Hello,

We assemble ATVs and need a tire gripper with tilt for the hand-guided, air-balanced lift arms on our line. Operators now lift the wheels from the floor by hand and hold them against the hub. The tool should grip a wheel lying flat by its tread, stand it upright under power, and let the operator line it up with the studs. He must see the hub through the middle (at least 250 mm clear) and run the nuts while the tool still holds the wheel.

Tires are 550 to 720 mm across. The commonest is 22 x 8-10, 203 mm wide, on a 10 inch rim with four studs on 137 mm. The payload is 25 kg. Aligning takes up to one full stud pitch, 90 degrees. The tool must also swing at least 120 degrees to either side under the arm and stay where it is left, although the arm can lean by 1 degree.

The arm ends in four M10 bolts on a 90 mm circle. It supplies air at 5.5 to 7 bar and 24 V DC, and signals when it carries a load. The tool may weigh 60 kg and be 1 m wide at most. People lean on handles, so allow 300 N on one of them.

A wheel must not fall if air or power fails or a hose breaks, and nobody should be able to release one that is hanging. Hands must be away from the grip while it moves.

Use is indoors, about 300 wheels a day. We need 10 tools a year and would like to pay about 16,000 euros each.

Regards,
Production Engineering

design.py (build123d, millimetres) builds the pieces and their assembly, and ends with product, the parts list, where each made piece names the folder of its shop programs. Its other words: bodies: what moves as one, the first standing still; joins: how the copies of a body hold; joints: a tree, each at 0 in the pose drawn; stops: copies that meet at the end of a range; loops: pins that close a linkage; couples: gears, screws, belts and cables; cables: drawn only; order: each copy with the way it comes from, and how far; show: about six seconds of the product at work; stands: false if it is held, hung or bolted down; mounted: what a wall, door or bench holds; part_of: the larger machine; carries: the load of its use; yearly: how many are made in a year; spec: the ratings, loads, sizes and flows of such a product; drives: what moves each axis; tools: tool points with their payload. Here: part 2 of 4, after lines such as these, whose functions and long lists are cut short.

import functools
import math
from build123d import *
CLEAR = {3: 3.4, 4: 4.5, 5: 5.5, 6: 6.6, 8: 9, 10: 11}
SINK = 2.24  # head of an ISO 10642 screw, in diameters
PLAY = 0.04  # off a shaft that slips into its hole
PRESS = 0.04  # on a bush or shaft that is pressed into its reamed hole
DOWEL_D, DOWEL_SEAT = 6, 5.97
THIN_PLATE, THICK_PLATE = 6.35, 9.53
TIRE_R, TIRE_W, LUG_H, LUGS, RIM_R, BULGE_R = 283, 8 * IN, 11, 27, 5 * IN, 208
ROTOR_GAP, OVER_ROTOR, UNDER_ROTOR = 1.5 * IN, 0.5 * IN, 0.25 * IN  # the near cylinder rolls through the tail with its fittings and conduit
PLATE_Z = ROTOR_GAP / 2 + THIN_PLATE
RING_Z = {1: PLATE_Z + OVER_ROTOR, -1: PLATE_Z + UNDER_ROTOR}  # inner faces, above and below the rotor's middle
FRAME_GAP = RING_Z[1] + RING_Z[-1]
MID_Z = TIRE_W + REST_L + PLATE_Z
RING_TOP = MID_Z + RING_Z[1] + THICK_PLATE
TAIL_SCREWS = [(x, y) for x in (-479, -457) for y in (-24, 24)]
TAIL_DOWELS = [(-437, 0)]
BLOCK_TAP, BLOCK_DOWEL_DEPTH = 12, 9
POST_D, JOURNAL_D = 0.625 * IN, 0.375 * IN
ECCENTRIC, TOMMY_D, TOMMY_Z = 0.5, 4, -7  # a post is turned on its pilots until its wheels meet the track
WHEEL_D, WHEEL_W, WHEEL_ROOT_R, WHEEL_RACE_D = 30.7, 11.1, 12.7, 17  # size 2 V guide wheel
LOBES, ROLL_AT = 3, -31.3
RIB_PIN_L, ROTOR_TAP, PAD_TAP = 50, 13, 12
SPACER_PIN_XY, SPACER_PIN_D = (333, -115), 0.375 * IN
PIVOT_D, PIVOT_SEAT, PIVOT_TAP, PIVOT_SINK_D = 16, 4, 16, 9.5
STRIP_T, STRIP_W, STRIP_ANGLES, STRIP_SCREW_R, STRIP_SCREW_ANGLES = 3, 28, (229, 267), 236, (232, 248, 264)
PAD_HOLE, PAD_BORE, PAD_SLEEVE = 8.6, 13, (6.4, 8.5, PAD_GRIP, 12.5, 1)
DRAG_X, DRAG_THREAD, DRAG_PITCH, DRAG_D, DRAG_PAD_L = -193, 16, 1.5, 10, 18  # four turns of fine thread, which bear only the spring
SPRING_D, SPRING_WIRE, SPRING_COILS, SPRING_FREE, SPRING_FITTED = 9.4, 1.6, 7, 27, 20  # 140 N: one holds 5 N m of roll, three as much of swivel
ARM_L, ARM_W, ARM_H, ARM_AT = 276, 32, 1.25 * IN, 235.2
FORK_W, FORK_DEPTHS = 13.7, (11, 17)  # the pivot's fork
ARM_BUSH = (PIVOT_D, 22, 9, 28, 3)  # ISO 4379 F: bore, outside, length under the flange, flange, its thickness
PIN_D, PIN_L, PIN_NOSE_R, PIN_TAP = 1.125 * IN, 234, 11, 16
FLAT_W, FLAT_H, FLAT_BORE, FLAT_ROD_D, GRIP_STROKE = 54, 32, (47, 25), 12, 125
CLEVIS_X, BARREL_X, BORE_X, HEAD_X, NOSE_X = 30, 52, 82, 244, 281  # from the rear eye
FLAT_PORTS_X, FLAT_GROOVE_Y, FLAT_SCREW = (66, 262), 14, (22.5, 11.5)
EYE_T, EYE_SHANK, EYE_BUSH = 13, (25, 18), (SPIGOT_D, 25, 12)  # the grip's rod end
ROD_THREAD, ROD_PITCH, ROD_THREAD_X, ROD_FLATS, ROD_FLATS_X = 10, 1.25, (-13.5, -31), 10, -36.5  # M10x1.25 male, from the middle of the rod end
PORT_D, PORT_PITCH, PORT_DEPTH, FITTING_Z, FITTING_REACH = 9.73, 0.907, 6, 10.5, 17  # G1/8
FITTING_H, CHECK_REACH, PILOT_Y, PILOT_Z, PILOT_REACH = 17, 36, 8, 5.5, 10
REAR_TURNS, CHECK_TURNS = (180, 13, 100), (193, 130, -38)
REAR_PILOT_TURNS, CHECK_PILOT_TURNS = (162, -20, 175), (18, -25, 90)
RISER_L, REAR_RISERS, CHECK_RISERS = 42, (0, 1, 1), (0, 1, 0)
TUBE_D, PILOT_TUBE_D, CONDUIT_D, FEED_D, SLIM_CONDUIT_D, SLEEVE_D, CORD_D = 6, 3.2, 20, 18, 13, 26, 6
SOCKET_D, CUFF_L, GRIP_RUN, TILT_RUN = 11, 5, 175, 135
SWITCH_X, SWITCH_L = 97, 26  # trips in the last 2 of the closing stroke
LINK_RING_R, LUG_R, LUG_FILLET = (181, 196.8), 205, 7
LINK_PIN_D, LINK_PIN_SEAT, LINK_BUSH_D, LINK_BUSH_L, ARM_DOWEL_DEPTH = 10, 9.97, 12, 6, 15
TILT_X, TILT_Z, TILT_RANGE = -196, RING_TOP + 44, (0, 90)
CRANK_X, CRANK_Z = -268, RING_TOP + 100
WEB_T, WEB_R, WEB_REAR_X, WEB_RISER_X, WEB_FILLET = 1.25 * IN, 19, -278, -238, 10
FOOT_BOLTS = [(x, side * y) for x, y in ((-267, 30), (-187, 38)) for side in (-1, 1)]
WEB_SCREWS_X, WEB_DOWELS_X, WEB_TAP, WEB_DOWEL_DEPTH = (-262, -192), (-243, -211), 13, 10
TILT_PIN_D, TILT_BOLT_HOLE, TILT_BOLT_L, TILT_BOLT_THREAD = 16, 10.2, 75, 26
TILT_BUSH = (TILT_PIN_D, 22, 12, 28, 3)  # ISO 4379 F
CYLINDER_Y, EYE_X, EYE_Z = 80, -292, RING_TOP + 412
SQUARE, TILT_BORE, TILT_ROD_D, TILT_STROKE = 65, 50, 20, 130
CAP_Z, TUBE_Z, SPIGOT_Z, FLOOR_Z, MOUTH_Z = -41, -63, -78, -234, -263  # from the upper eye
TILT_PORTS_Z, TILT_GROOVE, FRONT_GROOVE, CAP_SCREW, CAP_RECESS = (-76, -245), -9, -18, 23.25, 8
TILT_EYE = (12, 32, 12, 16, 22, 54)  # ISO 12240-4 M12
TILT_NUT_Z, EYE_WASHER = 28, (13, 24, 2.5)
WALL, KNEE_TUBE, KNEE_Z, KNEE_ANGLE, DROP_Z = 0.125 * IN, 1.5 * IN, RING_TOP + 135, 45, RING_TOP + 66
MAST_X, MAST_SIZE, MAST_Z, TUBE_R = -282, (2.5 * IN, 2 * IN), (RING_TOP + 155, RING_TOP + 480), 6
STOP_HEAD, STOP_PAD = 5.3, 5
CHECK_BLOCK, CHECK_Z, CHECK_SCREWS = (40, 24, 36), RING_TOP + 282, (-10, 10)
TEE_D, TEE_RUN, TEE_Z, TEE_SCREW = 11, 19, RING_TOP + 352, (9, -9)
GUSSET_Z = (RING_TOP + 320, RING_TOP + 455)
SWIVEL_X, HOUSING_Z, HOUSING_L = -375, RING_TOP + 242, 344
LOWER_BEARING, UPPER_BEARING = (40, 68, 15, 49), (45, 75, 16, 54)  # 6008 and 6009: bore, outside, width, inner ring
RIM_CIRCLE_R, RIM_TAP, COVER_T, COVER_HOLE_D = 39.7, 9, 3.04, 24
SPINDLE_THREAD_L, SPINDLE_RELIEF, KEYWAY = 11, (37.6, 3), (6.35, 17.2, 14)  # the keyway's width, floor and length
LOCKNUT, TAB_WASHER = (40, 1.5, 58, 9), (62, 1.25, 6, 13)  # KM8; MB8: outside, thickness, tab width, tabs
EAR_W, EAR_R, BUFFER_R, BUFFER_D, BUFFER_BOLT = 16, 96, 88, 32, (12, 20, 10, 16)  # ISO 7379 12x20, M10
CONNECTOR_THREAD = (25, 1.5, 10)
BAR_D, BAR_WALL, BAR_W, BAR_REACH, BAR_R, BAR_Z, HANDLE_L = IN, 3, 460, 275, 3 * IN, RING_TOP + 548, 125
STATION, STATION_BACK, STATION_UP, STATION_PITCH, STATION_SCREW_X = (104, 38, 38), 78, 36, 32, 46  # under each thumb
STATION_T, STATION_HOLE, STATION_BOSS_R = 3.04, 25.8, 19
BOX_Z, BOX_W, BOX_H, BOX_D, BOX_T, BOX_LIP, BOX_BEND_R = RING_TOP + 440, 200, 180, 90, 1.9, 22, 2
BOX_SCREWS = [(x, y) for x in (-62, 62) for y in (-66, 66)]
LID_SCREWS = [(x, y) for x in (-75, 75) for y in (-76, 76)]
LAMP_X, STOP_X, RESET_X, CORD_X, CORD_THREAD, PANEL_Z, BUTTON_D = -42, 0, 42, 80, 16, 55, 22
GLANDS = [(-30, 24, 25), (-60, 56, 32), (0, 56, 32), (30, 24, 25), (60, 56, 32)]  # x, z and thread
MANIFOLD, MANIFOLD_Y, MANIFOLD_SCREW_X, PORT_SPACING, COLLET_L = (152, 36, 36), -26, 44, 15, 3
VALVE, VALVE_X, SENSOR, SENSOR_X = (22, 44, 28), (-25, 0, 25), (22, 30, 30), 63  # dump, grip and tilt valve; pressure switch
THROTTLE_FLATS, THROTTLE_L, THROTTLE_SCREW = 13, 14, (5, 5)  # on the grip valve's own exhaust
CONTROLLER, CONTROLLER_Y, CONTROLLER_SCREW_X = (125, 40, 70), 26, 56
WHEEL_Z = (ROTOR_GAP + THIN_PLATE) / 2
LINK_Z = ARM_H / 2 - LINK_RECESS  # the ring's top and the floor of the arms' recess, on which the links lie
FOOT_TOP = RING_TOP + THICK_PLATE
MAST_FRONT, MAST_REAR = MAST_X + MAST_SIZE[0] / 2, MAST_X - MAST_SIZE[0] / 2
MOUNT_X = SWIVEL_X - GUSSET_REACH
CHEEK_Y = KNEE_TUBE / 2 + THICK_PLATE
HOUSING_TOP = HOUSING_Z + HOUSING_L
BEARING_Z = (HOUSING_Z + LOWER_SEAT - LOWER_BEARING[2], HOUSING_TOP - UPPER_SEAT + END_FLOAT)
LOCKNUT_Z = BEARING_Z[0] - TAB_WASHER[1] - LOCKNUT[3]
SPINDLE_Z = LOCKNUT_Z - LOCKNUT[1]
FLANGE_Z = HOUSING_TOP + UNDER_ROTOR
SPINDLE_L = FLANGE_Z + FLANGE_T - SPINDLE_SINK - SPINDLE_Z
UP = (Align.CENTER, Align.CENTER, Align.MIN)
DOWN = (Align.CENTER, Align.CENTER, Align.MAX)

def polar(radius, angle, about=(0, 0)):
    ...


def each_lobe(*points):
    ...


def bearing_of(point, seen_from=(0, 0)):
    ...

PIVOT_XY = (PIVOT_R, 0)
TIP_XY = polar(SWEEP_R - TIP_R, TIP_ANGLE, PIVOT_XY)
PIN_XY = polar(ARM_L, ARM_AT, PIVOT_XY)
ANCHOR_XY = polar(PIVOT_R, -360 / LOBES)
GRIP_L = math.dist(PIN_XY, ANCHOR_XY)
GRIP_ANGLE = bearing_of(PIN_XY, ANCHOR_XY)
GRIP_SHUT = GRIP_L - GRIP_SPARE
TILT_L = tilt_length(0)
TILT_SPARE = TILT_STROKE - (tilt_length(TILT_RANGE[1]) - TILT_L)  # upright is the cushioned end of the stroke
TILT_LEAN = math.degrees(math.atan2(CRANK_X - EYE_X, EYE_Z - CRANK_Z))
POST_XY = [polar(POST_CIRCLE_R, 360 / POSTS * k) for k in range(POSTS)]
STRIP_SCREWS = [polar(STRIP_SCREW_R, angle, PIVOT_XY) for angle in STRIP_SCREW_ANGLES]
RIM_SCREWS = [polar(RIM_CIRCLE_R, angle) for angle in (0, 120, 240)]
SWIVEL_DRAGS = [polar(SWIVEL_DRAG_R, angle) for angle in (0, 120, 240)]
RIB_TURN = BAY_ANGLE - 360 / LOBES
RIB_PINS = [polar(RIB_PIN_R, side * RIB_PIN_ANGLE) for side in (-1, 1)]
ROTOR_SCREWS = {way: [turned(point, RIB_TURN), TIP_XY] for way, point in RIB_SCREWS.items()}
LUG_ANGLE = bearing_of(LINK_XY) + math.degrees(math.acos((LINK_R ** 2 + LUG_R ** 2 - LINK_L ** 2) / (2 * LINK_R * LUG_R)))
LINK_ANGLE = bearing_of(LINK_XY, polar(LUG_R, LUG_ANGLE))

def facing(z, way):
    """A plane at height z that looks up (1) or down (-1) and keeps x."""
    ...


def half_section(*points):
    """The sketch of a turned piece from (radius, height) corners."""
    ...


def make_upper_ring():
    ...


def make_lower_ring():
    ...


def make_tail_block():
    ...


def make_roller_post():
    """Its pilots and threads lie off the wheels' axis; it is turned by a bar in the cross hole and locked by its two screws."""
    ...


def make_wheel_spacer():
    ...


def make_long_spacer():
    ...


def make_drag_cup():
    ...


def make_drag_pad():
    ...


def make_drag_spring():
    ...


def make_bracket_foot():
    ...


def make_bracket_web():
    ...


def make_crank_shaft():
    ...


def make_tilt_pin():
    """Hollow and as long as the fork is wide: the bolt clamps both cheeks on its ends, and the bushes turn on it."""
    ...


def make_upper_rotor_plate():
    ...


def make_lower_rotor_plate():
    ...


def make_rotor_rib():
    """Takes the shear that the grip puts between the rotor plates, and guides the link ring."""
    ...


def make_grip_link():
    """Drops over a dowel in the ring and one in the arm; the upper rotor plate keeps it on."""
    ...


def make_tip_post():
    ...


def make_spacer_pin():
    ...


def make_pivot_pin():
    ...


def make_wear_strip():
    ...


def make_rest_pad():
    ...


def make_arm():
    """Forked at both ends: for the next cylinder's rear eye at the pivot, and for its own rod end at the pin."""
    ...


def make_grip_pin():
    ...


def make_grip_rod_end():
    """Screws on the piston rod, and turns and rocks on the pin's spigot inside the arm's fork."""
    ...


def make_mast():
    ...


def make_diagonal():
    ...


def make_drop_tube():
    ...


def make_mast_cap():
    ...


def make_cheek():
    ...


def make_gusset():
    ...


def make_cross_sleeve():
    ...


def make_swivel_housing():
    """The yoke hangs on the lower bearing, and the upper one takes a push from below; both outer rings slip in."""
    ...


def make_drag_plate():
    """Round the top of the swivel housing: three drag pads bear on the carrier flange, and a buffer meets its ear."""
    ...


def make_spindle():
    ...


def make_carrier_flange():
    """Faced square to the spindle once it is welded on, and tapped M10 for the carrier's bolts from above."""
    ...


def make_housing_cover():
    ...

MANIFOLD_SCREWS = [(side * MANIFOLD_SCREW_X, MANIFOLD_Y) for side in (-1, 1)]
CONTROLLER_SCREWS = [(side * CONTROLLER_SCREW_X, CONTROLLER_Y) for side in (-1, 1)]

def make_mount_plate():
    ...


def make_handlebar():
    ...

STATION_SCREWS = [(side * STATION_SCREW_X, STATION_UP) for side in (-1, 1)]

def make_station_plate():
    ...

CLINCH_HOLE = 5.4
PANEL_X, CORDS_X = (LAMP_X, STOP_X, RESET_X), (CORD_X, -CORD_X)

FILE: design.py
PANEL_HOLES = [*[(1, x, PANEL_Z, BUTTON_D + 0.5) for x in PANEL_X], *[(1, x, PANEL_Z, CORD_THREAD + 0.5) for x in CORDS_X], *[(-1, x, z, size + 0.5) for x, z, size in GLANDS]]


def make_valve_box():
    """A channel with return lips: lamp, stop, reset and the handles' cords in its top, the conduits' glands in its bottom."""
    half, depth = (BOX_H - BOX_T) / 2, BOX_D - BOX_T / 2
    with BuildPart() as box:
        with BuildSketch(Plane.YZ):
            with BuildLine():
                FilletPolyline((BOX_LIP - BOX_H / 2, depth), (-half, depth), (-half, BOX_T / 2), (half, BOX_T / 2), (half, depth), (BOX_H / 2 - BOX_LIP, depth), radius=BOX_BEND_R + BOX_T / 2)
            trace(line_width=BOX_T)
        extrude(amount=BOX_W / 2, both=True)
        with Locations(*BOX_SCREWS):
            Hole(CLEAR[6] / 2, 2 * BOX_T)
        with Locations(*MANIFOLD_SCREWS, *CONTROLLER_SCREWS):
            Hole(CLEAR[4] / 2, 2 * BOX_T)
        with Locations(Plane.XY.offset(BOX_D)), Locations(*LID_SCREWS):
            Hole(CLINCH_HOLE / 2, 2 * BOX_T)
        for side, x, z, diameter in PANEL_HOLES:
            with Locations(Plane((x, side * BOX_H / 2, z), z_dir=(0, side, 0))):
                Hole(diameter / 2, 2 * BOX_T)
    return box.part


LID_W, LID_D = BOX_W + 2 * BOX_T + 2 * BOX_BEND_R, BOX_D + BOX_T - 1


def make_box_cover():
    half = (LID_W - BOX_T) / 2
    with BuildPart() as cover:
        with BuildSketch(Plane.XZ):
            with BuildLine():
                FilletPolyline((-half, LID_D), (-half, BOX_T / 2), (half, BOX_T / 2), (half, LID_D), radius=BOX_BEND_R + BOX_T / 2)
            trace(line_width=BOX_T)
        extrude(amount=BOX_H / 2, both=True)
        with Locations(*LID_SCREWS):
            Hole(CLEAR[4] / 2)
    return cover.part


# ---------------------------------------------------------------- bought: cylinders and their ends

def flat_section(x):
    with BuildSketch(Plane.YZ.offset(x)) as section:
        RectangleRounded(FLAT_W, FLAT_H, 2.5)
    return section.sketch


def switch_grooves(start, end):
    with Locations(*[((start + end) / 2, a * FLAT_GROOVE_Y, b * FLAT_H / 2) for a in (-1, 1) for b in (-1, 1)]):
        Box(end - start, 3, 6, mode=Mode.SUBTRACT)


def oval(x, less=0):
    with BuildSketch(Plane.YZ.offset(x)) as section:
        SlotOverall(FLAT_BORE[0] - less, FLAT_BORE[1] - less)
    return section.sketch


FLAT_SCREWS = [(a * FLAT_SCREW[0], b * FLAT_SCREW[1]) for a in (-1, 1) for b in (-1, 1)]
FLAT_SCREW_GRIP, SEAL_LIP = 17, 2
CLEVIS_BALL = 23  # the rear eye is spherical, so that the rod isn't bent when the rotor gives under the grip
GRIP_PISTON = (BORE_X - GRIP_SHUT, HEAD_X - 3 - GRIP_STROKE - GRIP_SHUT)


def make_grip_barrel():
    with BuildPart() as barrel:
        extrude(flat_section(BARREL_X), HEAD_X - BARREL_X)
        extrude(oval(BORE_X), HEAD_X - BORE_X, mode=Mode.SUBTRACT)
        switch_grooves(BARREL_X, HEAD_X)
        with Locations((FLAT_PORTS_X[0], 0, FLAT_H / 2)):
            CounterBoreHole(2.5, PORT_D / 2, PORT_DEPTH + 1, FLAT_H / 2 + 2.5)
        with Locations(Plane.YZ.offset(BORE_X)):
            Hole(2.5, BORE_X - FLAT_PORTS_X[0])
        with Locations(Plane.YZ.offset(BARREL_X)), Locations(*FLAT_SCREWS):
            Hole(4 / 2, 11)
    return barrel.part


def make_grip_head():
    with BuildPart() as head:
        extrude(flat_section(HEAD_X), NOSE_X - HEAD_X)
        switch_grooves(HEAD_X, NOSE_X)
        extrude(oval(HEAD_X - 3), 3)
        with Locations(Plane.YZ.offset(NOSE_X)):
            Hole(FLAT_ROD_D / 2 + 0.03)
            with Locations(*FLAT_SCREWS):
                CounterBoreHole(2, 3.7, 4, 12)
        with Locations(Plane.YZ.offset(NOSE_X - SEAL_LIP)):
            Cylinder(10, 6, align=DOWN, mode=Mode.SUBTRACT)
        with Locations(Plane.YZ.offset(HEAD_X)):
            Hole(FLAT_ROD_D / 2 + 1.5, FLAT_PORTS_X[1] + 3 - HEAD_X)
        with Locations((FLAT_PORTS_X[1], 0, FLAT_H / 2)):
            CounterBoreHole(2.5, PORT_D / 2, PORT_DEPTH + 1, FLAT_H / 2)
    return head.part


def make_grip_clevis():
    with BuildPart() as clevis:
        extrude(flat_section(CLEVIS_X), BARREL_X - CLEVIS_X)
        with BuildSketch():
            Circle(14)
            Rectangle(CLEVIS_X, 28, align=(Align.MIN, Align.CENTER))
        extrude(amount=FORK_W / 2 - 1.5, both=True)
        Sphere(CLEVIS_BALL / 2, mode=Mode.SUBTRACT)
        with Locations(Plane((CLEVIS_X, 0, 0), x_dir=(0, 1, 0), z_dir=(-1, 0, 0))), Locations(*FLAT_SCREWS):
            CounterBoreHole(CLEAR[4] / 2, 3.7, BARREL_X - CLEVIS_X - FLAT_SCREW_GRIP)
    return clevis.part


def make_clevis_bush():
    """The ball of the rear eye. It sits on the pivot pin between the arm's bushes, and the eye turns and rocks on it."""
    with BuildPart() as ball:
        Sphere(CLEVIS_BALL / 2)
        Box(2 * CLEVIS_BALL, 2 * CLEVIS_BALL, FORK_W - 0.2, mode=Mode.INTERSECT)
        Hole(PIVOT_D / 2)
    return ball.part


def make_grip_rod():
    """Piston and rod, measured from the middle of the rod end."""
    with BuildPart() as rod:
        extrude(oval(GRIP_PISTON[0], 0.1), GRIP_PISTON[1] - GRIP_PISTON[0])
        extrude(oval(sum(GRIP_PISTON) / 2 - 3), 6, mode=Mode.SUBTRACT)
        extrude(oval(sum(GRIP_PISTON) / 2 - 3, 7), 6)
        with Locations(Plane.YZ.offset(ROD_THREAD_X[1])):
            Cylinder(FLAT_ROD_D / 2, ROD_THREAD_X[1] - GRIP_PISTON[1], align=DOWN)
            Cylinder(ROD_THREAD / 2, ROD_THREAD_X[0] - ROD_THREAD_X[1], align=UP)
        with Locations(*[(ROD_FLATS_X, side * (ROD_FLATS + FLAT_ROD_D) / 2) for side in (-1, 1)]):
            Box(ROD_THREAD_X[1] - ROD_FLATS_X, FLAT_ROD_D, FLAT_ROD_D, align=(Align.MIN, Align.CENTER, Align.CENTER), mode=Mode.SUBTRACT)
    return rod.part


def make_grip_piston_seal():
    with BuildPart() as seal:
        extrude(oval(-3), 6)
        extrude(oval(-3, 7), 6, mode=Mode.SUBTRACT)
    return seal.part


def make_plain_ring(bore, outside, width):
    with BuildPart() as ring:
        Cylinder(outside / 2, width, align=UP)
        Hole(bore / 2)
    return ring.part


CAP_SCREWS = [(a * CAP_SCREW, b * CAP_SCREW) for a in (-1, 1) for b in (-1, 1)]
TILT_PISTON = (FLOOR_Z + TILT_STROKE + TILT_L - TILT_SPARE, SPIGOT_Z + TILT_L - TILT_SPARE)


def make_tilt_barrel():
    with BuildPart() as barrel:
        with BuildSketch(Plane.XY.offset(MOUTH_Z)):
            RectangleRounded(SQUARE, SQUARE, 5)
            with Locations(*[(TILT_GROOVE + x, side * SQUARE / 2) for x in (-4, 4) for side in (-1, 1)]):
                Rectangle(1.5, 5, mode=Mode.SUBTRACT)
            with Locations(*[(SQUARE / 2, side * FRONT_GROOVE + y) for y in (-4, 4) for side in (-1, 1)]):
                Rectangle(5, 1.5, mode=Mode.SUBTRACT)
        extrude(amount=TUBE_Z - MOUTH_Z)
        with Locations((0, 0, TUBE_Z)):
            CounterBoreHole(TILT_ROD_D / 2 + 0.03, TILT_BORE / 2, TUBE_Z - FLOOR_Z)
            Hole(TILT_ROD_D / 2 + 2, TUBE_Z - TILT_PORTS_Z[1] + 3)
            with Locations(*CAP_SCREWS):
                Hole(8 / 2, 15)
        with Locations((0, 0, MOUTH_Z + SEAL_LIP)):
            Cylinder(15, 7, align=UP, mode=Mode.SUBTRACT)
        with Locations(Plane.YZ.offset(SQUARE / 2)), Locations(*[(0, z) for z in TILT_PORTS_Z]):
            CounterBoreHole(2.5, PORT_D / 2, PORT_DEPTH + 0.5, SQUARE / 2)
    return barrel.part


def make_tilt_cap():
    with BuildPart() as cap:
        with BuildSketch(Plane.XY.offset(TUBE_Z)):
            RectangleRounded(SQUARE, SQUARE, 5)
        extrude(amount=CAP_Z - TUBE_Z)
        chamfer(cap.edges().group_by(Axis.Z)[-1], 1)
        with Locations((0, 0, TUBE_Z)):
            Cylinder(TILT_BORE / 2, 4, align=DOWN)
            Cylinder(15, TUBE_Z - SPIGOT_Z, align=DOWN)
        with Locations((0, 0, CAP_Z)):
            Hole(TILT_EYE[0] / 2, TILT_EYE[5] + CAP_Z + 4)
            with Locations(*CAP_SCREWS):
                CounterBoreHole(CLEAR[8] / 2, 8, CAP_RECESS)
            with GridLocations(SQUARE + 4, SQUARE + 4, 2, 2):
                Box(SQUARE + 4 - 2 * CAP_SCREW, SQUARE + 4 - 2 * CAP_SCREW, CAP_RECESS, align=DOWN, mode=Mode.SUBTRACT)
    return cap.part


def make_tilt_rod():
    """Piston and rod, measured from the middle of the lower rod end."""
    middle, piston = sum(TILT_PISTON) / 2, TILT_BORE / 2 - 0.05
    with BuildPart() as rod:
        revolve(half_section((0, TILT_NUT_Z), (TILT_ROD_D / 2, TILT_NUT_Z), (TILT_ROD_D / 2, TILT_PISTON[0]), (piston, TILT_PISTON[0]), (piston, middle - 4), (20, middle - 4),
                             (20, middle + 4), (piston, middle + 4), (piston, TILT_PISTON[1]), (0, TILT_PISTON[1])), Axis.Z)
        with Locations((0, 0, TILT_NUT_Z)):
            Hole(TILT_EYE[0] / 2, TILT_EYE[5] - TILT_NUT_Z + 4)
    return rod.part


def make_rod_end(bore, head, width, ball_width, ball, length):
    """The eye lies about z, the threaded shank points to -x."""
    with BuildPart() as end:
        with BuildSketch():
            Circle(head / 2)
            Polygon((0, -head / 2 + 1), (0, head / 2 - 1), (-head / 2 - 5, bore / 2 - 1), (-head / 2 - 5, 1 - bore / 2), align=None)
        extrude(amount=width / 2 + 0.2, both=True)
        chamfer(end.edges().filter_by(Plane.XY), 1.2)
        with Locations(Plane.YZ):
            Cylinder(bore / 2, length, align=DOWN)
        Sphere(ball / 2 + 0.03, mode=Mode.SUBTRACT)
    return end.part


def make_rod_end_ball(bore, head, width, ball_width, ball, length):
    with BuildPart() as inner:
        Sphere(ball / 2)
        Box(head, head, ball_width, mode=Mode.INTERSECT)
        Hole(bore / 2)
    return inner.part


# ---------------------------------------------------------------- bought: air fittings, valves and controls

def make_fitting(reach, piloted, check=False):
    """A G1/8 banjo with its tube socket toward +x and its throttle screw on top; an M5 pilot port looks to -y, and a check valve has a block with a vent button."""
    with BuildPart() as fitting:
        Cylinder(PORT_D / 2, PORT_DEPTH, align=DOWN)
        extrude(hexagon(13, 0), 4)
        Cylinder(6.5, FITTING_H, align=UP)
        with Locations((0, 0, FITTING_H)):
            Cylinder(3, 2.5, align=UP)
        with Locations((0, 0, FITTING_H + 2.5)):
            Box(1, 7, 2.4, mode=Mode.SUBTRACT)
        if check:
            with Locations((14, 0, FITTING_Z)):
                Box(12, 12, 12)
                Cylinder(2.5, 8.5, align=UP)
            with BuildSketch(Plane.YZ.offset(reach - CUFF_L)), Locations((0, FITTING_Z)):
                RegularPolygon(6.5, 6, major_radius=False)
            extrude(amount=-8)
        with Locations(Plane.YZ), Locations((0, FITTING_Z)):
            Cylinder(SOCKET_D / 2, reach, align=UP)
            Cylinder(TUBE_D / 2 + 0.05, reach, align=UP, mode=Mode.SUBTRACT)
        if piloted:
            with Locations(Plane.XZ.offset(PILOT_Y)), Locations((0, FITTING_Z)):
                Cylinder(4.5, 4, align=DOWN)
                Cylinder(5 / 2, 4.5, align=DOWN, mode=Mode.SUBTRACT)
        with Locations((0, 0, FITTING_Z)):
            Cylinder(2.4, FITTING_Z + PORT_DEPTH, align=DOWN, mode=Mode.SUBTRACT)
    return fitting.part


def make_air_tee():
    """A push-in union tee: its run lies along x, its branch points to -y, and a web beside the branch takes the screw."""
    with BuildPart() as tee:
        with Locations(TEE_SCREW):
            Cylinder(4.2, TEE_D)
        with Locations((TEE_SCREW[0] / 2, TEE_SCREW[1] / 2)):
            Box(TEE_SCREW[0], -TEE_SCREW[1], 4)
        for diameter, mode in ((TEE_D - 0.2, Mode.ADD), (TUBE_D + 0.1, Mode.SUBTRACT)):
            with Locations(Plane.YZ):
                Cylinder(diameter / 2, 2 * TEE_RUN, mode=mode)
            with Locations(Plane.XZ):
                Cylinder(diameter / 2 - 0.02, TEE_RUN, align=UP, mode=mode)
        with Locations(TEE_SCREW):
            Hole(CLEAR[4] / 2)
    return tee.part


def make_riser():
    with BuildPart() as riser:
        Cylinder(PORT_D / 2, PORT_DEPTH, align=DOWN)
        extrude(hexagon(14, 0), RISER_L)
        with Locations((0, 0, RISER_L)):
            CounterBoreHole(2.5, PORT_D / 2, PORT_DEPTH + 1)
    return riser.part


def make_pilot_elbow():
    with BuildPart() as elbow:
        Cylinder(5 / 2, 3.5, align=DOWN)
        extrude(hexagon(8, 0), 1.8)
        Cylinder(3.8, PILOT_Z + 4, align=UP)
        with Locations(Plane.YZ), Locations((0, PILOT_Z)):
            Cylinder(3.3, PILOT_REACH, align=UP)
            Cylinder(PILOT_TUBE_D / 2 + 0.05, PILOT_REACH, align=UP, mode=Mode.SUBTRACT)
    return elbow.part


def make_conduit(outside, length):
    """A straight run of corrugated conduit along z, with a cuff that is pushed over a fitting's socket."""
    crest, pitch = outside / 2, 2 + outside / 8
    root, cuff = crest - 0.06 * outside, SOCKET_D / 2 - 0.04
    ribs = [(r, (k + f) * pitch) for k in range(int(length / pitch)) for r, f in ((root, 0), (crest, 0.15), (crest, 0.6), (root, 0.75))]
    with BuildPart() as conduit:
        revolve(half_section((cuff, 0), *ribs, (root, length), (root - 0.3, length), (root - 0.3, CUFF_L), (cuff, CUFF_L)), Axis.Z)
    return conduit.part


def make_block(size, screws=(), sink=0, ports=()):
    """A valve or terminal housing that stands on z = 0, with its holes for M4 screws; a port is the place, the outward way and the tube of a push-in collet."""
    with BuildPart() as block:
        Box(*size, align=UP)
        chamfer(block.edges().filter_by(Axis.Z), 1.5)
        if screws:
            with Locations(Plane.XY.offset(size[2])), Locations(*screws):
                CounterBoreHole(CLEAR[4] / 2, 3.8, sink)
        for point, way, tube in ports:
            with Locations(Plane(point, z_dir=way)):
                Cylinder(tube / 2 + (SOCKET_D - TUBE_D) / 2, COLLET_L, align=UP)
                Cylinder(tube / 2 + 0.05, 2 * COLLET_L, mode=Mode.SUBTRACT)
    return block.part


# On the mast: x across, y up, z forward. Two inlets on the near side, two outlets on top, and on each side a tap of the lowering line.
CHECK_INLETS = [((-CHECK_BLOCK[1] / 2, y, 10), (-1, 0, 0), TUBE_D) for y in (-10, 4)]
CHECK_OUTLETS = [((0, CHECK_BLOCK[2] / 2, z), (0, 1, 0), TUBE_D) for z in (7, 21)]
CHECK_TAPS = [((side * CHECK_BLOCK[1] / 2, 11, 22), (side, 0, 0), PILOT_TUBE_D) for side in (-1, 1)]
# Under the manifold: the supply, and a pair of outlets over each other gland.
MANIFOLD_PORTS = {k: [((x + offset, -MANIFOLD[1] / 2, z / 2), (0, -1, 0), TUBE_D if k else 8) for offset in ((-PORT_SPACING / 2, PORT_SPACING / 2) if k else (0,))]
                  for k, (x, z, size) in enumerate(GLANDS)}


def make_exhaust_throttle():
    """A silencer with a needle screw, on the end of the manifold: it sets the speed at which the pins close."""
    with BuildPart() as throttle:
        extrude(hexagon(THROTTLE_FLATS, 0), THROTTLE_L / 2)
        Cylinder(THROTTLE_FLATS / 2 - 1, THROTTLE_L, align=UP)
        with Locations((0, 0, THROTTLE_L)):
            Cylinder(THROTTLE_SCREW[0] / 2, THROTTLE_SCREW[1], align=UP)
        with Locations((0, 0, THROTTLE_L + THROTTLE_SCREW[1])):
            Box(1, THROTTLE_FLATS, 2.4, mode=Mode.SUBTRACT)
    return throttle.part


def make_station():
    """A closed case for three operators, on z = 0; its cord leaves at +x."""
    with BuildPart() as case:
        Box(*STATION, align=UP)
        fillet(case.edges().filter_by(Axis.Z), 4)
        with Locations((0, 0, 2)):
            Box(STATION[0] - 4, STATION[1] - 5, STATION[2] - 4, align=UP, mode=Mode.SUBTRACT)
        with GridLocations(2 * STATION_SCREW_X, 0, 2, 1):
            Cylinder(4.5, 10, align=UP)
            Cylinder(4 / 2, 9, align=UP, mode=Mode.SUBTRACT)
        with Locations(Plane.XY.offset(STATION[2])), GridLocations(STATION_PITCH, 0, 3, 1):
            Hole(BUTTON_D / 2, 3)
        with Locations(Plane.YZ.offset(STATION[0] / 2)), Locations((0, STATION[2] / 2)):
            Cylinder(6, 10, align=UP)
            Cylinder(CORD_D / 2 + 0.05, 20, mode=Mode.SUBTRACT)
    return case.part


def make_reed_switch():
    with BuildPart() as switch:
        Box(SWITCH_L, 3, 4.5, align=UP)
    return switch.part


def make_button(*head):
    """A 22 mm panel operator: the panel's face is z = 0."""
    with BuildPart() as button:
        revolve(half_section((0, -30), (9, -30), (9, -14), (BUTTON_D / 2, -14), (BUTTON_D / 2, 0), (14.5, 0), (14.5, 5), *head), Axis.Z)
    return button.part


def make_guarded_button():
    return make_button((14.5, 11), (12, 11), (12, 5), (11, 5), (11, 8), (0, 8))


def make_selector():
    with BuildPart() as selector:
        add(make_button((12, 7), (0, 7)))
        with BuildSketch(Plane.XY.offset(7)):
            SlotOverall(8, 7)
            SlotOverall(26, 7, rotation=90)
        extrude(amount=13)
    return selector.part


def make_gland(thread, bore, length=10):
    with BuildPart() as gland:
        Cylinder(thread / 2, length, align=DOWN)
        with BuildSketch():
            RegularPolygon(thread / 2 + 2.5, 6, major_radius=False)
        extrude(amount=6)
        Cylinder(thread / 2 + 1.5, 22, align=UP)
        Hole(bore / 2)
    return gland.part


def make_grommet():
    bore, neck, lip = FEED_D / 2 + 0.5, COVER_HOLE_D / 2, COVER_HOLE_D / 2 + 2.5
    with BuildPart() as grommet:
        revolve(half_section((bore, -2), (lip - 1, -2), (lip, 0), (neck, 0), (neck, COVER_T), (neck + 1, COVER_T), (neck - 1, COVER_T + 2), (bore, COVER_T + 2)), Axis.Z)
    return grommet.part


def make_handle_grip():
    with BuildPart() as grip:
        Cylinder(BAR_D / 2 + 3.5, HANDLE_L, align=UP)
        fillet(grip.edges().filter_by(GeomType.CIRCLE), 2.5)
        Hole(0.97 * BAR_D / 2, HANDLE_L - 4)
    return grip.part


# ---------------------------------------------------------------- bought: bearings and fasteners

def make_bush(bore, outside, length, flange, thickness, oversize=0):
    with BuildPart() as bush:
        Cylinder((outside + oversize) / 2, length, align=DOWN)
        Cylinder(flange / 2, thickness, align=UP)
        Hole(bore / 2)
    return bush.part


def bearing_rings(bore, outside, width, ring):
    pitch, ball = (bore + outside) / 4, 0.28 * (outside - bore) / 2
    with BuildPart() as inner:
        add(make_plain_ring(bore, ring, width))
        with Locations((0, 0, width / 2)):
            Torus(pitch, ball)
    with BuildPart() as outer:
        add(make_plain_ring(ring + 0.06, outside, width))
        with Locations((0, 0, width / 2)):
            Torus(pitch, ball + 0.03, mode=Mode.SUBTRACT)
    return inner.part, outer.part


def make_guide_wheel():
    rim, side = WHEEL_D / 2, WHEEL_W / 2 - 0.2
    with BuildPart() as wheel:
        revolve(half_section((WHEEL_RACE_D / 2 + 0.03, -side), (rim, -side), (rim, WHEEL_ROOT_R - rim), (WHEEL_ROOT_R, 0), (rim, rim - WHEEL_ROOT_R), (rim, side),
                             (WHEEL_RACE_D / 2 + 0.03, side)), Axis.Z)
    return wheel.part


def make_locknut():
    thread, pitch, outside, height = LOCKNUT
    with BuildPart() as nut:
        revolve(half_section((thread / 2, 0), (outside / 2, 0), (outside / 2, height - 4), (outside / 2 - 5.5, height), (thread / 2, height)), Axis.Z)
        with PolarLocations(outside / 2, 4):
            Box(5, 6, 2 * height, mode=Mode.SUBTRACT)
    return nut.part


def make_tab_washer():
    """Its inner tab stands in the spindle's keyway, and one outer tab is bent into a slot of the nut, which lies under z = 0."""
    outside, sheet, tab, tabs = TAB_WASHER
    bore, flat, slot = LOCKNUT[0] / 2 + 0.1, 24, LOCKNUT[2] / 2 - 2.3
    with BuildPart() as washer:
        revolve(half_section((bore, 0), (flat, 0), (outside / 2, -3), (outside / 2, sheet - 3), (flat, sheet), (bore, sheet)), Axis.Z)
        with PolarLocations(outside / 2, tabs, 180 / tabs):
            Box(11, 7, 10, mode=Mode.SUBTRACT)
        with Locations((slot + sheet, 0)):
            Box(10, 2 * tab, 10, align=(Align.MIN, Align.CENTER, Align.CENTER), mode=Mode.SUBTRACT)
        with Locations((slot + sheet / 2, 0, -0.6)):
            Box(sheet, tab - 0.4, 6.5, align=DOWN)
        with Locations((KEYWAY[1] + 0.3, 0)):
            Box(4, tab, sheet, align=(Align.MIN, Align.CENTER, Align.MIN))
    return washer.part


SOCKET = {3: (5.5, 2.5, 2), 4: (7, 3, 2.5), 5: (8.5, 4, 3), 6: (10, 5, 4), 8: (13, 6, 5), 10: (16, 8, 6), 12: (18, 10, 8)}  # head, its key, key of a countersunk head


def shank(size, length):
    return [(0, -length), (size / 2 - 0.1 * size, -length), (size / 2, 0.1 * size - length)]


def hexagon(flats, z):
    with BuildSketch(Plane.XY.offset(z)) as section:
        RegularPolygon(flats / 2, 6, major_radius=False)
    return section.sketch


def make_cap_screw(size, length):
    head, key, _ = SOCKET[size]
    with BuildPart() as screw:
        revolve(half_section(*shank(size, length), (size / 2, 0), (head / 2, 0), (head / 2, 0.9 * size), (head / 2 - 0.1 * size, size), (0, size)), Axis.Z)
        extrude(hexagon(key, 0.45 * size), size, mode=Mode.SUBTRACT)
    return screw.part


def make_flat_screw(size, length):
    with BuildPart() as screw:
        revolve(half_section(*shank(size, length), (size / 2, (1 - SINK) * size / 2), (SINK * size / 2, 0), (0, 0)), Axis.Z)
        extrude(hexagon(SOCKET[size][2], -0.44 * size), size, mode=Mode.SUBTRACT)
    return screw.part


def make_hex_screw(size, length, flats=13, height=STOP_HEAD):
    with BuildPart() as screw:
        revolve(half_section(*shank(size, length), (size / 2, 0), (0, 0)), Axis.Z)
        extrude(hexagon(flats, 0), height)
    return screw.part


def make_shoulder_screw(shoulder, length, size, thread_l):
    """Its shoulder stands on z = 0."""
    with BuildPart() as screw:
        revolve(half_section(*shank(size, thread_l), (size / 2, 0), (shoulder / 2, 0), (shoulder / 2, length), (9, length), (9, length + 8), (8, length + 9), (0, length + 9)), Axis.Z)
        extrude(hexagon(6, length + 4), 5, mode=Mode.SUBTRACT)
    return screw.part


def make_nut(size, flats, height, collar=0):
    with BuildPart() as nut:
        extrude(hexagon(flats, 0), height)
        corner = flats / math.sqrt(3) + 0.01
        bevel = min(0.06 * flats, height / 4)
        revolve(half_section((0, 0), (flats / 2, 0), (corner, bevel), (corner, height - bevel), (flats / 2, height), (0, height)), Axis.Z, mode=Mode.INTERSECT)
        if collar:
            Cylinder(flats / 2 - 0.8, height + collar, align=UP)
        Hole(size / 2)
    return nut.part


def make_dowel(length, diameter=DOWEL_D):
    with BuildPart() as dowel:
        Cylinder(diameter / 2, length, align=UP)
        chamfer(dowel.edges().filter_by(GeomType.CIRCLE), 0.6)
    return dowel.part


def make_clinch_nut():
    with BuildPart() as nut:
        Cylinder(7.9 / 2, 2, align=UP)
        Cylinder(CLINCH_HOLE / 2, 0.9, align=DOWN)
        Hole(4 / 2)
    return nut.part


def make_stop_pad():
    with BuildPart() as pad:
        Cylinder(6, STOP_PAD, align=UP)
        fillet(pad.edges().sort_by(Axis.Z)[-1], 1)
    return pad.part


# ---------------------------------------------------------------- the wheel that is carried

def make_tire():
    side, crown = TIRE_W / 2, TIRE_R - LUG_H
    toe = (0.98 * RIM_R, 68)
    bead = [toe, (RIM_R, 80), (RIM_R + 14, 84)]
    wall = [(RIM_R + 14, 84), (170, side - 5), (BULGE_R, side), (245, side - 8), (crown - 5, 68), (crown, 0)]
    lining = [toe, (170, side - 13), (BULGE_R, side - 7), (243, side - 16), (crown - 22, 40), (crown - 21, 0)]
    with BuildPart() as tire:
        with BuildSketch(Plane.XZ):
            with BuildLine():
                Polyline(*bead)
                Spline(*wall[:3], tangents=[(1, 0.6), (1, 0)])
                Spline(*wall[2:], tangents=[(1, 0), (0, -1)])
                Polyline(*lining)
                Line(wall[-1], lining[-1])
            make_face()
            mirror(about=Plane.XZ)
        revolve(axis=Axis.Z)
        step = 360 / LUGS
        with BuildPart(mode=Mode.PRIVATE) as shoulder:
            revolve(half_section((crown - 8, 36), (TIRE_R, 36), (TIRE_R - 3, 76), (TIRE_R - 17, side - 11), (243, side - 4), (240, side - 12), (crown - 12, 66)), Axis.Z, 0.7 * step)
        with BuildPart(mode=Mode.PRIVATE) as centre:
            revolve(half_section((crown - 6, -24), (TIRE_R, -22), (TIRE_R, 22), (crown - 6, 24)), Axis.Z, 0.7 * step)
        first = bearing_of(PIN_XY) + 0.15 * step
        with PolarLocations(0, LUGS, first):
            add([shoulder.part, shoulder.part.mirror(Plane.XY)])
        with PolarLocations(0, LUGS, first + step / 2):
            add(centre.part)
        with Locations(*each_lobe(PIN_XY)):
            Cylinder(PIN_D / 2, 2 * TIRE_W, mode=Mode.SUBTRACT)
    return tire.part


def make_rim():
    seat, flange, well, sheet = RIM_R, RIM_R + 14, RIM_R - 18, 2.5
    outside = [(flange + 3, 92), (flange, 84), (seat, 80), (seat, 56), (seat - 4, 50), (well + 3, 44), (well, 30)]
    inside = [(well - sheet, 30), (well + 1, 46), (seat - 6, 52), (seat - sheet, 57), (seat - sheet, 82), (flange - 2, 86), (flange + 1, 93)]
    disc = [(well - 1, 14), (well - 6, 28), (well - 12, 31), (well - 18, 26), (81, 8), (76, 4), (55, 4), (50, 8)]
    with BuildPart() as rim:
        revolve(half_section(*outside, *[(r, -z) for r, z in outside[::-1] + inside[::-1]], *inside), Axis.Z)
        revolve(half_section(*disc, *[(r, z - 4) for r, z in disc[::-1]]), Axis.Z)
        with BuildPart(mode=Mode.PRIVATE) as swage:
            with BuildSketch(Plane.XY.offset(3)), Locations((70, 0)):
                Rectangle(24, 48)
            with BuildSketch(Plane.XY.offset(20)), Locations((85, 0)):
                Rectangle(12, 22)
            loft()
        with PolarLocations(0, 4, 45):
            add(swage.part)
        with PolarLocations(137 / 2, 4):
            Hole(5.5)
    return rim.part


# ---------------------------------------------------------------- places

SIDES, WAYS = (-1, 1), (1, -1)
LOBE = [Pos(0, 0, MID_Z) * Rot(0, 0, ROLL_AT + 360 / LOBES * k) for k in range(LOBES)]
ARM = [lobe * Pos(*PIVOT_XY) * Rot(0, 0, ARM_AT) for lobe in LOBE]
GRIP = [lobe * Pos(*ANCHOR_XY) * Rot(0, 0, GRIP_ANGLE) for lobe in LOBE]
GRIP_ROD = [grip * Pos(GRIP_L, 0) for grip in GRIP]
TILT = [Pos(EYE_X, side * CYLINDER_Y, EYE_Z) * Rot(0, -TILT_LEAN, 0) for side in SIDES]
TILT_ROD = [tilt * Pos(0, 0, -TILT_L) for tilt in TILT]
RIB = [lobe * Rot(0, 0, RIB_TURN) for lobe in LOBE]

LINK_RING = LOBE[0] * Rot(0, 0, LUG_ANGLE) * Pos(0, 0, LINK_Z - THIN_PLATE)
LINK = [lobe * Pos(*polar(LUG_R, LUG_ANGLE), LINK_Z + 0.1) * Rot(0, 0, LINK_ANGLE) for lobe in LOBE]
FRAME = Pos(0, 0, MID_Z + RING_Z[1] - FRAME_GAP / 2)
POST = [Pos(x, y, MID_Z) * Rot(0, 0, bearing_of((x, y)) + 90) * Pos(-ECCENTRIC, 0) for x, y in POST_XY]
DRAG_PLATE = Pos(SWIVEL_X, 0, HOUSING_TOP - THICK_PLATE)
DRAG = [FRAME * Pos(DRAG_X, 0, -FRAME_GAP / 2 - THICK_PLATE), *[DRAG_PLATE * Pos(x, y) for x, y in SWIVEL_DRAGS]]
ALONG_X, ALONG_Y = Rot(0, 90, 0), Rot(-90, 0, 0)
PANEL = Plane((MOUNT_X, 0, BOX_Z), x_dir=(0, -1, 0), z_dir=(-1, 0, 0)).location
BOX = PANEL * Pos(0, 0, THIN_PLATE)
ISLAND = BOX * Pos(0, MANIFOLD_Y, BOX_T)
BAR = Pos(MOUNT_X - THIN_PLATE - BAR_D / 2, 0, BAR_Z)
STATION_PLATE = [BAR * Plane((-STATION_BACK, side * BAR_W / 2, 0), x_dir=(0, -1, 0), z_dir=(-1, 0, 0)).location for side in SIDES]
STATION_CASE = [plate * Pos(0, STATION_UP, STATION_T) * Rot(0, 0, 90 - 90 * side) for plate, side in zip(STATION_PLATE, SIDES)]
STOP = Pos(CRANK_X, 0, CRANK_Z + WEB_R) * Rot(180, 0, 0)
REAR_PORT, FRONT_PORT = ([grip * Pos(x, 0, FLAT_H / 2) for grip in GRIP] for x in FLAT_PORTS_X)
REAR_FITTING = [port * Pos(0, 0, up * RISER_L) * Rot(0, 0, turn) for port, up, turn in zip(REAR_PORT, REAR_RISERS, REAR_TURNS)]
CHECK_VALVE = [port * Pos(0, 0, up * RISER_L) * Rot(0, 0, turn) for port, up, turn in zip(FRONT_PORT, CHECK_RISERS, CHECK_TURNS)]
PORT_CHECK, ELBOW = ([tilt * Pos(SQUARE / 2, 0, z) * ALONG_X * Rot(0, 0, 180 + turn * side) for tilt, side in zip(TILT, SIDES)] for z, turn in zip(TILT_PORTS_Z, (30, 10)))
PILOT_PORT = Pos(0, -PILOT_Y, FITTING_Z) * Rot(90, 0, 0)
PILOT_ELBOW = [[fittings[k] * PILOT_PORT * Rot(0, 0, turns[k]) for fittings, turns in ((REAR_FITTING, REAR_PILOT_TURNS), (CHECK_VALVE, CHECK_PILOT_TURNS))] for k in range(LOBES)]
TILT_PILOT = [check * PILOT_PORT * Rot(0, 0, turn) for check, turn in zip(PORT_CHECK, (100, 170))]
GRIP_CONDUIT = CHECK_VALVE[0] * Pos(CHECK_REACH - CUFF_L, 0, FITTING_Z) * ALONG_X
TILT_CONDUIT = ELBOW[0] * Pos(FITTING_REACH - CUFF_L, 0, FITTING_Z) * ALONG_X


def mast_front(z):
    return Plane((MAST_FRONT, 0, z), x_dir=(0, 1, 0), z_dir=(1, 0, 0)).location


TEE = [mast_front(TEE_Z) * Pos(0, 0, (k + 0.5) * TEE_D) for k in range(2)]


def flip(way, z):
    """At height z above (1) or below (-1) the middle, looking away from it."""
    return facing(way * z, way).location


def sideways(side, x, y, z):
    """At y to that side of the middle, looking outward."""
    return Pos(x, side * y, z) * Rot(-90 * side, 0, 0)


def wall(side, x, z=PANEL_Z, inside=0):
    """On the top (1) or bottom (-1) of the valve box, looking outward, or inward from its inner face."""
    return BOX * Pos(x, side * (BOX_H / 2 - inside * BOX_T), z) * Rot(-90 * side * (-1 if inside else 1), 0, 0)


if __name__ == "__main__":
    gusset, cheek, mast_cap, station_plate = make_gusset(), make_cheek(), make_mast_cap(), make_station_plate()
    roller_post, wheel_spacer, long_spacer, guide_wheel = make_roller_post(), make_wheel_spacer(), make_long_spacer(), make_guide_wheel()
    wheel_race = make_plain_ring(JOURNAL_D, WHEEL_RACE_D, WHEEL_W)
    drag_cup, drag_pad, drag_spring = make_drag_cup(), make_drag_pad(), make_drag_spring()
    rotor_rib, tip_post, spacer_pin, pivot_pin = make_rotor_rib(), make_tip_post(), make_spacer_pin(), make_pivot_pin()
    wear_strip, rest_pad, arm, grip_pin, grip_link, grip_eye = make_wear_strip(), make_rest_pad(), make_arm(), make_grip_pin(), make_grip_link(), make_grip_rod_end()
    grip_barrel, grip_head, grip_clevis, grip_rod = make_grip_barrel(), make_grip_head(), make_grip_clevis(), make_grip_rod()
    grip_piston_seal, grip_rod_seal = make_grip_piston_seal(), make_plain_ring(FLAT_ROD_D, 20, 6)
    tilt_barrel, tilt_cap, tilt_rod = make_tilt_barrel(), make_tilt_cap(), make_tilt_rod()
    tilt_piston_seal, tilt_rod_seal = make_plain_ring(40, TILT_BORE, 8), make_plain_ring(TILT_ROD_D, 30, 7)
    tilt_eye, tilt_ball, eye_washer = make_rod_end(*TILT_EYE), make_rod_end_ball(*TILT_EYE), make_plain_ring(*EYE_WASHER)
    arm_bush, tilt_bush, pad_sleeve = make_bush(*ARM_BUSH, PRESS), make_bush(*TILT_BUSH, PRESS), make_bush(*PAD_SLEEVE)
    clevis_bush, eye_bush = make_clevis_bush(), make_plain_ring(EYE_BUSH[0], EYE_BUSH[1] + PRESS, EYE_BUSH[2])
    link_bush, rib_pin = make_plain_ring(LINK_PIN_D + PLAY, LINK_BUSH_D + PRESS, LINK_BUSH_L), make_plain_ring(3.4, DOWEL_D + PRESS, RIB_PIN_L)
    (lower_inner, lower_outer), (upper_inner, upper_outer) = bearing_rings(*LOWER_BEARING), bearing_rings(*UPPER_BEARING)
    banjo, check_valve, elbow = make_fitting(FITTING_REACH, True), make_fitting(CHECK_REACH, True, True), make_fitting(FITTING_REACH, False)
    riser, pilot_elbow, reed_switch, air_tee = make_riser(), make_pilot_elbow(), make_reed_switch(), make_air_tee()
    valve, station, guarded_button, selector, handle_grip = make_block(VALVE), make_station(), make_guarded_button(), make_selector(), make_handle_grip()
    glands = {size: make_gland(size, bore + 0.4) for size, bore in ((CORD_THREAD, CORD_D), (25, FEED_D), (32, CONDUIT_D))}
    gland_nuts, panel_nut, clinch_nut = {size: make_nut(size, size + 5, 5) for size in glands}, make_nut(BUTTON_D, 26, 4), make_clinch_nut()
    flat_3x8, flat_5x16, flat_6x16, flat_8x20, flat_8x30 = (make_flat_screw(*size) for size in ((3, 8), (5, 16), (6, 16), (8, 20), (8, 30)))
    cap_4x8, cap_4x10, cap_4x25, cap_4x30, cap_6x8, cap_6x30, cap_8x25, cap_10x16, cap_12x35 = (
        make_cap_screw(*size) for size in ((4, 8), (4, 10), (4, 25), (4, 30), (6, 8), (6, 30), (8, 25), (10, 16), (12, 35)))
    pin_washer = make_plain_ring(10.5, 20, 2)
    lock_nut, jam_8, jam_10, jam_12 = make_nut(8, 13, 6.8, 2.4), make_nut(8, 13, 4), make_nut(10, 16, 5), make_nut(12, 18, 6)
    dowel_18, dowel_28, ring_dowel, arm_dowel = make_dowel(18), make_dowel(28), make_dowel(12, LINK_PIN_D), make_dowel(20, LINK_PIN_D)
    ring_face, pad_top = FRAME_GAP / 2 + THICK_PLATE, THICK_PLATE + UNDER_ROTOR
    eyes = [(EYE_X, EYE_Z), (CRANK_X, CRANK_Z)]

    assembly = Compound(children=[
        Pos(SWIVEL_X, 0, SPINDLE_Z) * make_spindle(),  # Spindle-1
        Pos(SWIVEL_X, 0, FLANGE_Z) * make_carrier_flange(),  # Carrier flange-1
        Pos(SWIVEL_X, 0, SPINDLE_Z + SPINDLE_L) * make_gland(CONNECTOR_THREAD[0], FEED_D + 0.4),  # Supply connector-1
        Pos(SWIVEL_X, 0, BEARING_Z[0]) * lower_inner,  # Swivel bearing inner ring-1
        Pos(SWIVEL_X, 0, BEARING_Z[0]) * lower_outer,  # Swivel bearing outer ring-1
        Pos(SWIVEL_X, 0, BEARING_Z[1]) * upper_inner,  # Upper bearing inner ring-1
        Pos(SWIVEL_X, 0, BEARING_Z[1]) * upper_outer,  # Upper bearing outer ring-1
        Pos(SWIVEL_X, 0, LOCKNUT_Z + LOCKNUT[3]) * make_tab_washer(),  # Tab washer-1
        Pos(SWIVEL_X, 0, LOCKNUT_Z) * make_locknut(),  # Locknut-1
        Pos(SWIVEL_X, 0, HOUSING_Z) * make_swivel_housing(),  # Swivel housing-1
        DRAG_PLATE * make_drag_plate(),  # Drag plate-1
        Pos(SWIVEL_X + BUFFER_R, 0, HOUSING_TOP) * make_plain_ring(BUFFER_BOLT[0], BUFFER_D, BUFFER_BOLT[1]),  # Swivel buffer-1
        Pos(SWIVEL_X + BUFFER_R, 0, HOUSING_TOP) * make_shoulder_screw(*BUFFER_BOLT),  # Buffer screw-1
        Pos(SWIVEL_X, 0, HOUSING_Z - COVER_T) * make_housing_cover(),  # Housing cover-1
        Pos(SWIVEL_X, 0, HOUSING_Z - COVER_T) * make_grommet(),  # Grommet-1
        *[Pos(SWIVEL_X + x, y) * facing(HOUSING_Z - COVER_T, -1).location * cap_4x10 for x, y in RIM_SCREWS],  # Cover screw
        Pos(MAST_X, 0, MAST_Z[0]) * make_mast(),  # Mast-1
        *[Pos(MAST_X, 0, z) * mast_cap for z in (MAST_Z[0] - THICK_PLATE, MAST_Z[1])],  # Mast cap
        Pos(TILT_X, 0, KNEE_Z) * Rot(0, -KNEE_ANGLE, 0) * make_diagonal(),  # Diagonal-1
        Pos(TILT_X, 0, DROP_Z) * make_drop_tube(),  # Drop tube-1
        *[Pos(TILT_X, y, TILT_Z) * Rot(90, 0, 0) * cheek for y in (-KNEE_TUBE / 2, CHEEK_Y)],  # Cheek
        Pos(EYE_X, 0, EYE_Z) * ALONG_Y * make_cross_sleeve(),  # Cross sleeve-1
        *[Pos(SWIVEL_X, 0, z) * Rot(0, 0, turn) * gusset for turn in (0, 180) for z in GUSSET_Z],  # Gusset
        PANEL * make_mount_plate(),  # Mount plate-1
        BAR * make_handlebar(),  # Handlebar-1
        *[BAR * Pos(HANDLE_L - 4 - BAR_REACH, side * BAR_W / 2) * Rot(0, -90, 0) * handle_grip for side in SIDES],  # Handle grip
        *[plate * station_plate for plate in STATION_PLATE],  # Station plate
        *[case * station for case in STATION_CASE],  # Handle station
        *[case * Pos(STATION_PITCH, 0, STATION[2]) * guarded_button for case in STATION_CASE],  # Release button
        *[case * Pos(0, 0, STATION[2]) * guarded_button for case in STATION_CASE],  # Grip button
        STATION_CASE[0] * Pos(-STATION_PITCH, 0, STATION[2]) * selector,  # Tilt selector-1
        STATION_CASE[1] * Pos(-STATION_PITCH, 0, STATION[2]) * selector,  # Lift selector-1
        *[plate * Pos(x, y) * facing(0, -1).location * cap_4x10 for plate in STATION_PLATE for x, y in STATION_SCREWS],  # Station screw
        STOP * Pos(0, 0, -STOP_PAD - STOP_HEAD) * make_hex_screw(8, 30),  # Stop screw-1
        STOP * Pos(0, 0, -STOP_PAD) * make_stop_pad(),  # Stop pad-1
        Pos(CRANK_X, 0) * facing(MAST_Z[0] - THICK_PLATE, -1).location * jam_8,  # Stop nut-1
        mast_front(CHECK_Z) * make_block((*CHECK_BLOCK[1:], CHECK_BLOCK[0]), [(0, z) for z in CHECK_SCREWS], CHECK_BLOCK[0] - 25, CHECK_INLETS + CHECK_OUTLETS + CHECK_TAPS),  # Tilt check valve-1
        *[mast_front(CHECK_Z + z) * Pos(0, 0, 25) * cap_4x30 for z in CHECK_SCREWS],  # Check valve screw
        *[tee * air_tee for tee in TEE],  # Air tee
        TEE[1] * Pos(*TEE_SCREW, TEE_D / 2) * cap_4x30,  # Tee screw-1
        BOX * make_valve_box(),  # Valve box-1
        *[BOX * Pos(x, y, BOX_T) * cap_6x8 for x, y in BOX_SCREWS],  # Box screw
        *[BOX * Pos(x, y) * facing(BOX_D - BOX_T, -1).location * clinch_nut for x, y in LID_SCREWS],  # Clinch nut
        BOX * facing(BOX_D + BOX_T, -1).location * make_box_cover(),  # Box cover-1
        *[BOX * Pos(x, y, BOX_D + BOX_T) * cap_4x8 for x, y in LID_SCREWS],  # Lid screw
        ISLAND * make_block(MANIFOLD, [(x, 0) for x, y in MANIFOLD_SCREWS], MANIFOLD[2] - 22, sum(MANIFOLD_PORTS.values(), [])),  # Manifold-1
        ISLAND * Pos(VALVE_X[0], 0, MANIFOLD[2]) * valve,  # Dump valve-1
        ISLAND * Pos(VALVE_X[1], 0, MANIFOLD[2]) * valve,  # Grip valve-1
        ISLAND * Pos(VALVE_X[2], 0, MANIFOLD[2]) * valve,  # Tilt valve-1
        ISLAND * Pos(SENSOR_X, 0, MANIFOLD[2]) * make_block(SENSOR),  # Pressure switch-1
        ISLAND * Pos(MANIFOLD[0] / 2, 0, MANIFOLD[2] / 2) * ALONG_X * make_exhaust_throttle(),  # Exhaust throttle-1
        BOX * Pos(0, CONTROLLER_Y, BOX_T) * make_block(CONTROLLER, [(x, 0) for x, y in CONTROLLER_SCREWS], CONTROLLER[2] - 22),  # Safety controller-1
        *[BOX * Pos(x, y, BOX_T + 22) * cap_4x30 for x, y in MANIFOLD_SCREWS + CONTROLLER_SCREWS],  # Unit screw
        wall(1, LAMP_X) * make_button((11, 6), (11, 12), (7, 16), (0, 17)),  # Grip lamp-1
        wall(1, STOP_X) * make_button((9, 7), (9, 16), (17, 18), (17, 24), (12, 28), (0, 29)),  # Stop button-1
        wall(1, RESET_X) * make_button((11, 6), (11, 9), (0, 9)),  # Reset button-1
        *[wall(1, x, inside=1) * panel_nut for x in PANEL_X],  # Panel nut
        *[wall(1, x) * glands[CORD_THREAD] for x in CORDS_X],  # Cord gland
        *[wall(1, x, inside=1) * gland_nuts[CORD_THREAD] for x in CORDS_X],  # Cord gland nut
        *[wall(-1, x, z) * glands[32] for x, z, size in GLANDS if size == 32],  # Large gland
        *[wall(-1, x, z, 1) * gland_nuts[32] for x, z, size in GLANDS if size == 32],  # Large gland nut
        *[wall(-1, x, z) * glands[25] for x, z, size in GLANDS if size == 25],  # Small gland
        *[wall(-1, x, z, 1) * gland_nuts[25] for x, z, size in GLANDS if size == 25],  # Small gland nut

        Pos(TILT_X, 0, TILT_Z) * ALONG_Y * make_tilt_pin(),  # Tilt pin-1
        *[sideways(side, TILT_X, CHEEK_Y, TILT_Z) * pin_washer for side in SIDES],  # Tilt pin washer
        sideways(-1, TILT_X, CHEEK_Y + 2, TILT_Z) * make_hex_screw(10, TILT_BOLT_L, 16, 6.4),  # Tilt bolt-1
        sideways(1, TILT_X, CHEEK_Y + 2, TILT_Z) * make_nut(10, 16, 8.4, 3),  # Tilt nut-1
        *[tilt * tilt_barrel for tilt in TILT],  # Tilt barrel
        *[tilt * tilt_cap for tilt in TILT],  # Tilt cap
        *[tilt * Pos(x, y, CAP_Z - CAP_RECESS) * cap_8x25 for tilt in TILT for x, y in CAP_SCREWS],  # Tilt cap screw
        *[tilt * Pos(0, 0, MOUTH_Z + SEAL_LIP) * tilt_rod_seal for tilt in TILT],  # Tilt rod seal
        *[rod * tilt_rod for rod in TILT_ROD],  # Tilt rod
        *[rod * Pos(0, 0, sum(TILT_PISTON) / 2 - 4) * tilt_piston_seal for rod in TILT_ROD],  # Tilt piston seal
        *[tilt * Rot(0, -90, 0) * ALONG_Y * tilt_eye for tilt in TILT],  # Tilt rod end
        *[rod * ALONG_X * ALONG_Y * tilt_eye for rod in TILT_ROD],  # Tilt rod end
        *[Pos(x, side * CYLINDER_Y, z) * ALONG_Y * tilt_ball for x, z in eyes for side in SIDES],  # Tilt ball
        *[tilt * Pos(0, 0, CAP_Z) * jam_12 for tilt in TILT],  # Tilt jam nut
        *[rod * facing(TILT_NUT_Z, -1).location * jam_12 for rod in TILT_ROD],  # Tilt jam nut
        *[sideways(side, x, CYLINDER_Y + TILT_EYE[3] / 2, z) * eye_washer for x, z in eyes for side in SIDES],  # Eye washer
        *[sideways(side, x, CYLINDER_Y + TILT_EYE[3] / 2 + EYE_WASHER[2], z) * cap_12x35 for x, z in eyes for side in SIDES],  # Eye screw
        *[place * banjo for place in PORT_CHECK],  # Tilt port check
        *[place * elbow for place in ELBOW],  # Throttle elbow

        FRAME * flip(1, FRAME_GAP / 2) * make_upper_ring(),  # Upper ring-1
        FRAME * flip(-1, FRAME_GAP / 2) * make_lower_ring(),  # Lower ring-1
        FRAME * make_tail_block(),  # Tail block-1
        *[FRAME * Pos(x, y) * flip(way, FRAME_GAP / 2 - BLOCK_DOWEL_DEPTH + 0.4) * dowel_18 for way in WAYS for x, y in TAIL_DOWELS],  # Tail dowel
        *[FRAME * Pos(x, y) * flip(way, ring_face) * flat_5x16 for way in WAYS for x, y in POST_XY + TAIL_SCREWS],  # Ring screw
        *[post * roller_post for post in POST],  # Roller post
        *[post * Pos(0, 0, way * WHEEL_Z) * guide_wheel for post in POST for way in WAYS],  # Guide wheel
        *[post * Pos(0, 0, way * WHEEL_Z - WHEEL_W / 2) * wheel_race for post in POST for way in WAYS],  # Guide wheel race
        *[post * flip(1, WHEEL_Z + WHEEL_W / 2) * long_spacer for post in POST],  # Long spacer
        *[post * flip(-1, WHEEL_Z + WHEEL_W / 2) * wheel_spacer for post in POST],  # Wheel spacer
        *[drag * drag_cup for drag in DRAG],  # Drag cup
        *[drag * Pos(0, 0, pad_top - DRAG_PAD_L / 2) * drag_pad for drag in DRAG],  # Drag pad
        *[drag * Pos(0, 0, pad_top - DRAG_PAD_L - SPRING_FITTED) * drag_spring for drag in DRAG],  # Drag spring
        Pos(0, 0, RING_TOP) * make_bracket_foot(),  # Bracket foot-1
        Pos(TILT_X, 0, TILT_Z) * Rot(90, 0, 0) * make_bracket_web(),  # Bracket web-1
        *[Pos(x, 0) * facing(RING_TOP, -1).location * flat_8x20 for x in WEB_SCREWS_X],  # Web screw
        *[Pos(x, 0, RING_TOP - 9) * dowel_28 for x in WEB_DOWELS_X],  # Web dowel
        *[Pos(x, y) * facing(RING_TOP - THICK_PLATE, -1).location * flat_8x30 for x, y in FOOT_BOLTS],  # Foot screw
        *[Pos(x, y, FOOT_TOP) * lock_nut for x, y in FOOT_BOLTS],  # Foot nut
        *[sideways(side, TILT_X, WEB_T / 2, TILT_Z) * tilt_bush for side in SIDES],  # Tilt bush
        Pos(CRANK_X, 0, CRANK_Z) * ALONG_Y * make_crank_shaft(),  # Crank shaft-1

        LOBE[0] * Pos(0, 0, ROTOR_GAP / 2) * make_upper_rotor_plate(),  # Upper rotor plate-1
        LOBE[0] * Pos(0, 0, -ROTOR_GAP / 2) * make_lower_rotor_plate(),  # Lower rotor plate-1
        *[rib * rotor_rib for rib in RIB],  # Rotor rib
        *[rib * Pos(x, y, -RIB_PIN_L / 2) * rib_pin for rib in RIB for x, y in RIB_PINS],  # Rib pin
        *[lobe * Pos(*TIP_XY) * tip_post for lobe in LOBE],  # Tip post
        *[lobe * Pos(*SPACER_PIN_XY) * spacer_pin for lobe in LOBE],  # Spacer pin
        *[lobe * Pos(*PIVOT_XY, -PLATE_Z) * pivot_pin for lobe in LOBE],  # Pivot pin
        *[lobe * Pos(*xy) * flip(way, PLATE_Z) * flat_5x16 for way in WAYS for lobe in LOBE for xy in ROTOR_SCREWS[way]],  # Rotor screw
        *[lobe * Pos(*PIVOT_XY, PLATE_Z) * flat_6x16 for lobe in LOBE],  # Pivot screw
        *[lobe * Pos(0, 0, -ROTOR_GAP / 2) * wear_strip for lobe in LOBE],  # Wear strip
        *[lobe * Pos(x, y, STRIP_T - ROTOR_GAP / 2) * flat_3x8 for lobe in LOBE for x, y in STRIP_SCREWS],  # Strip screw
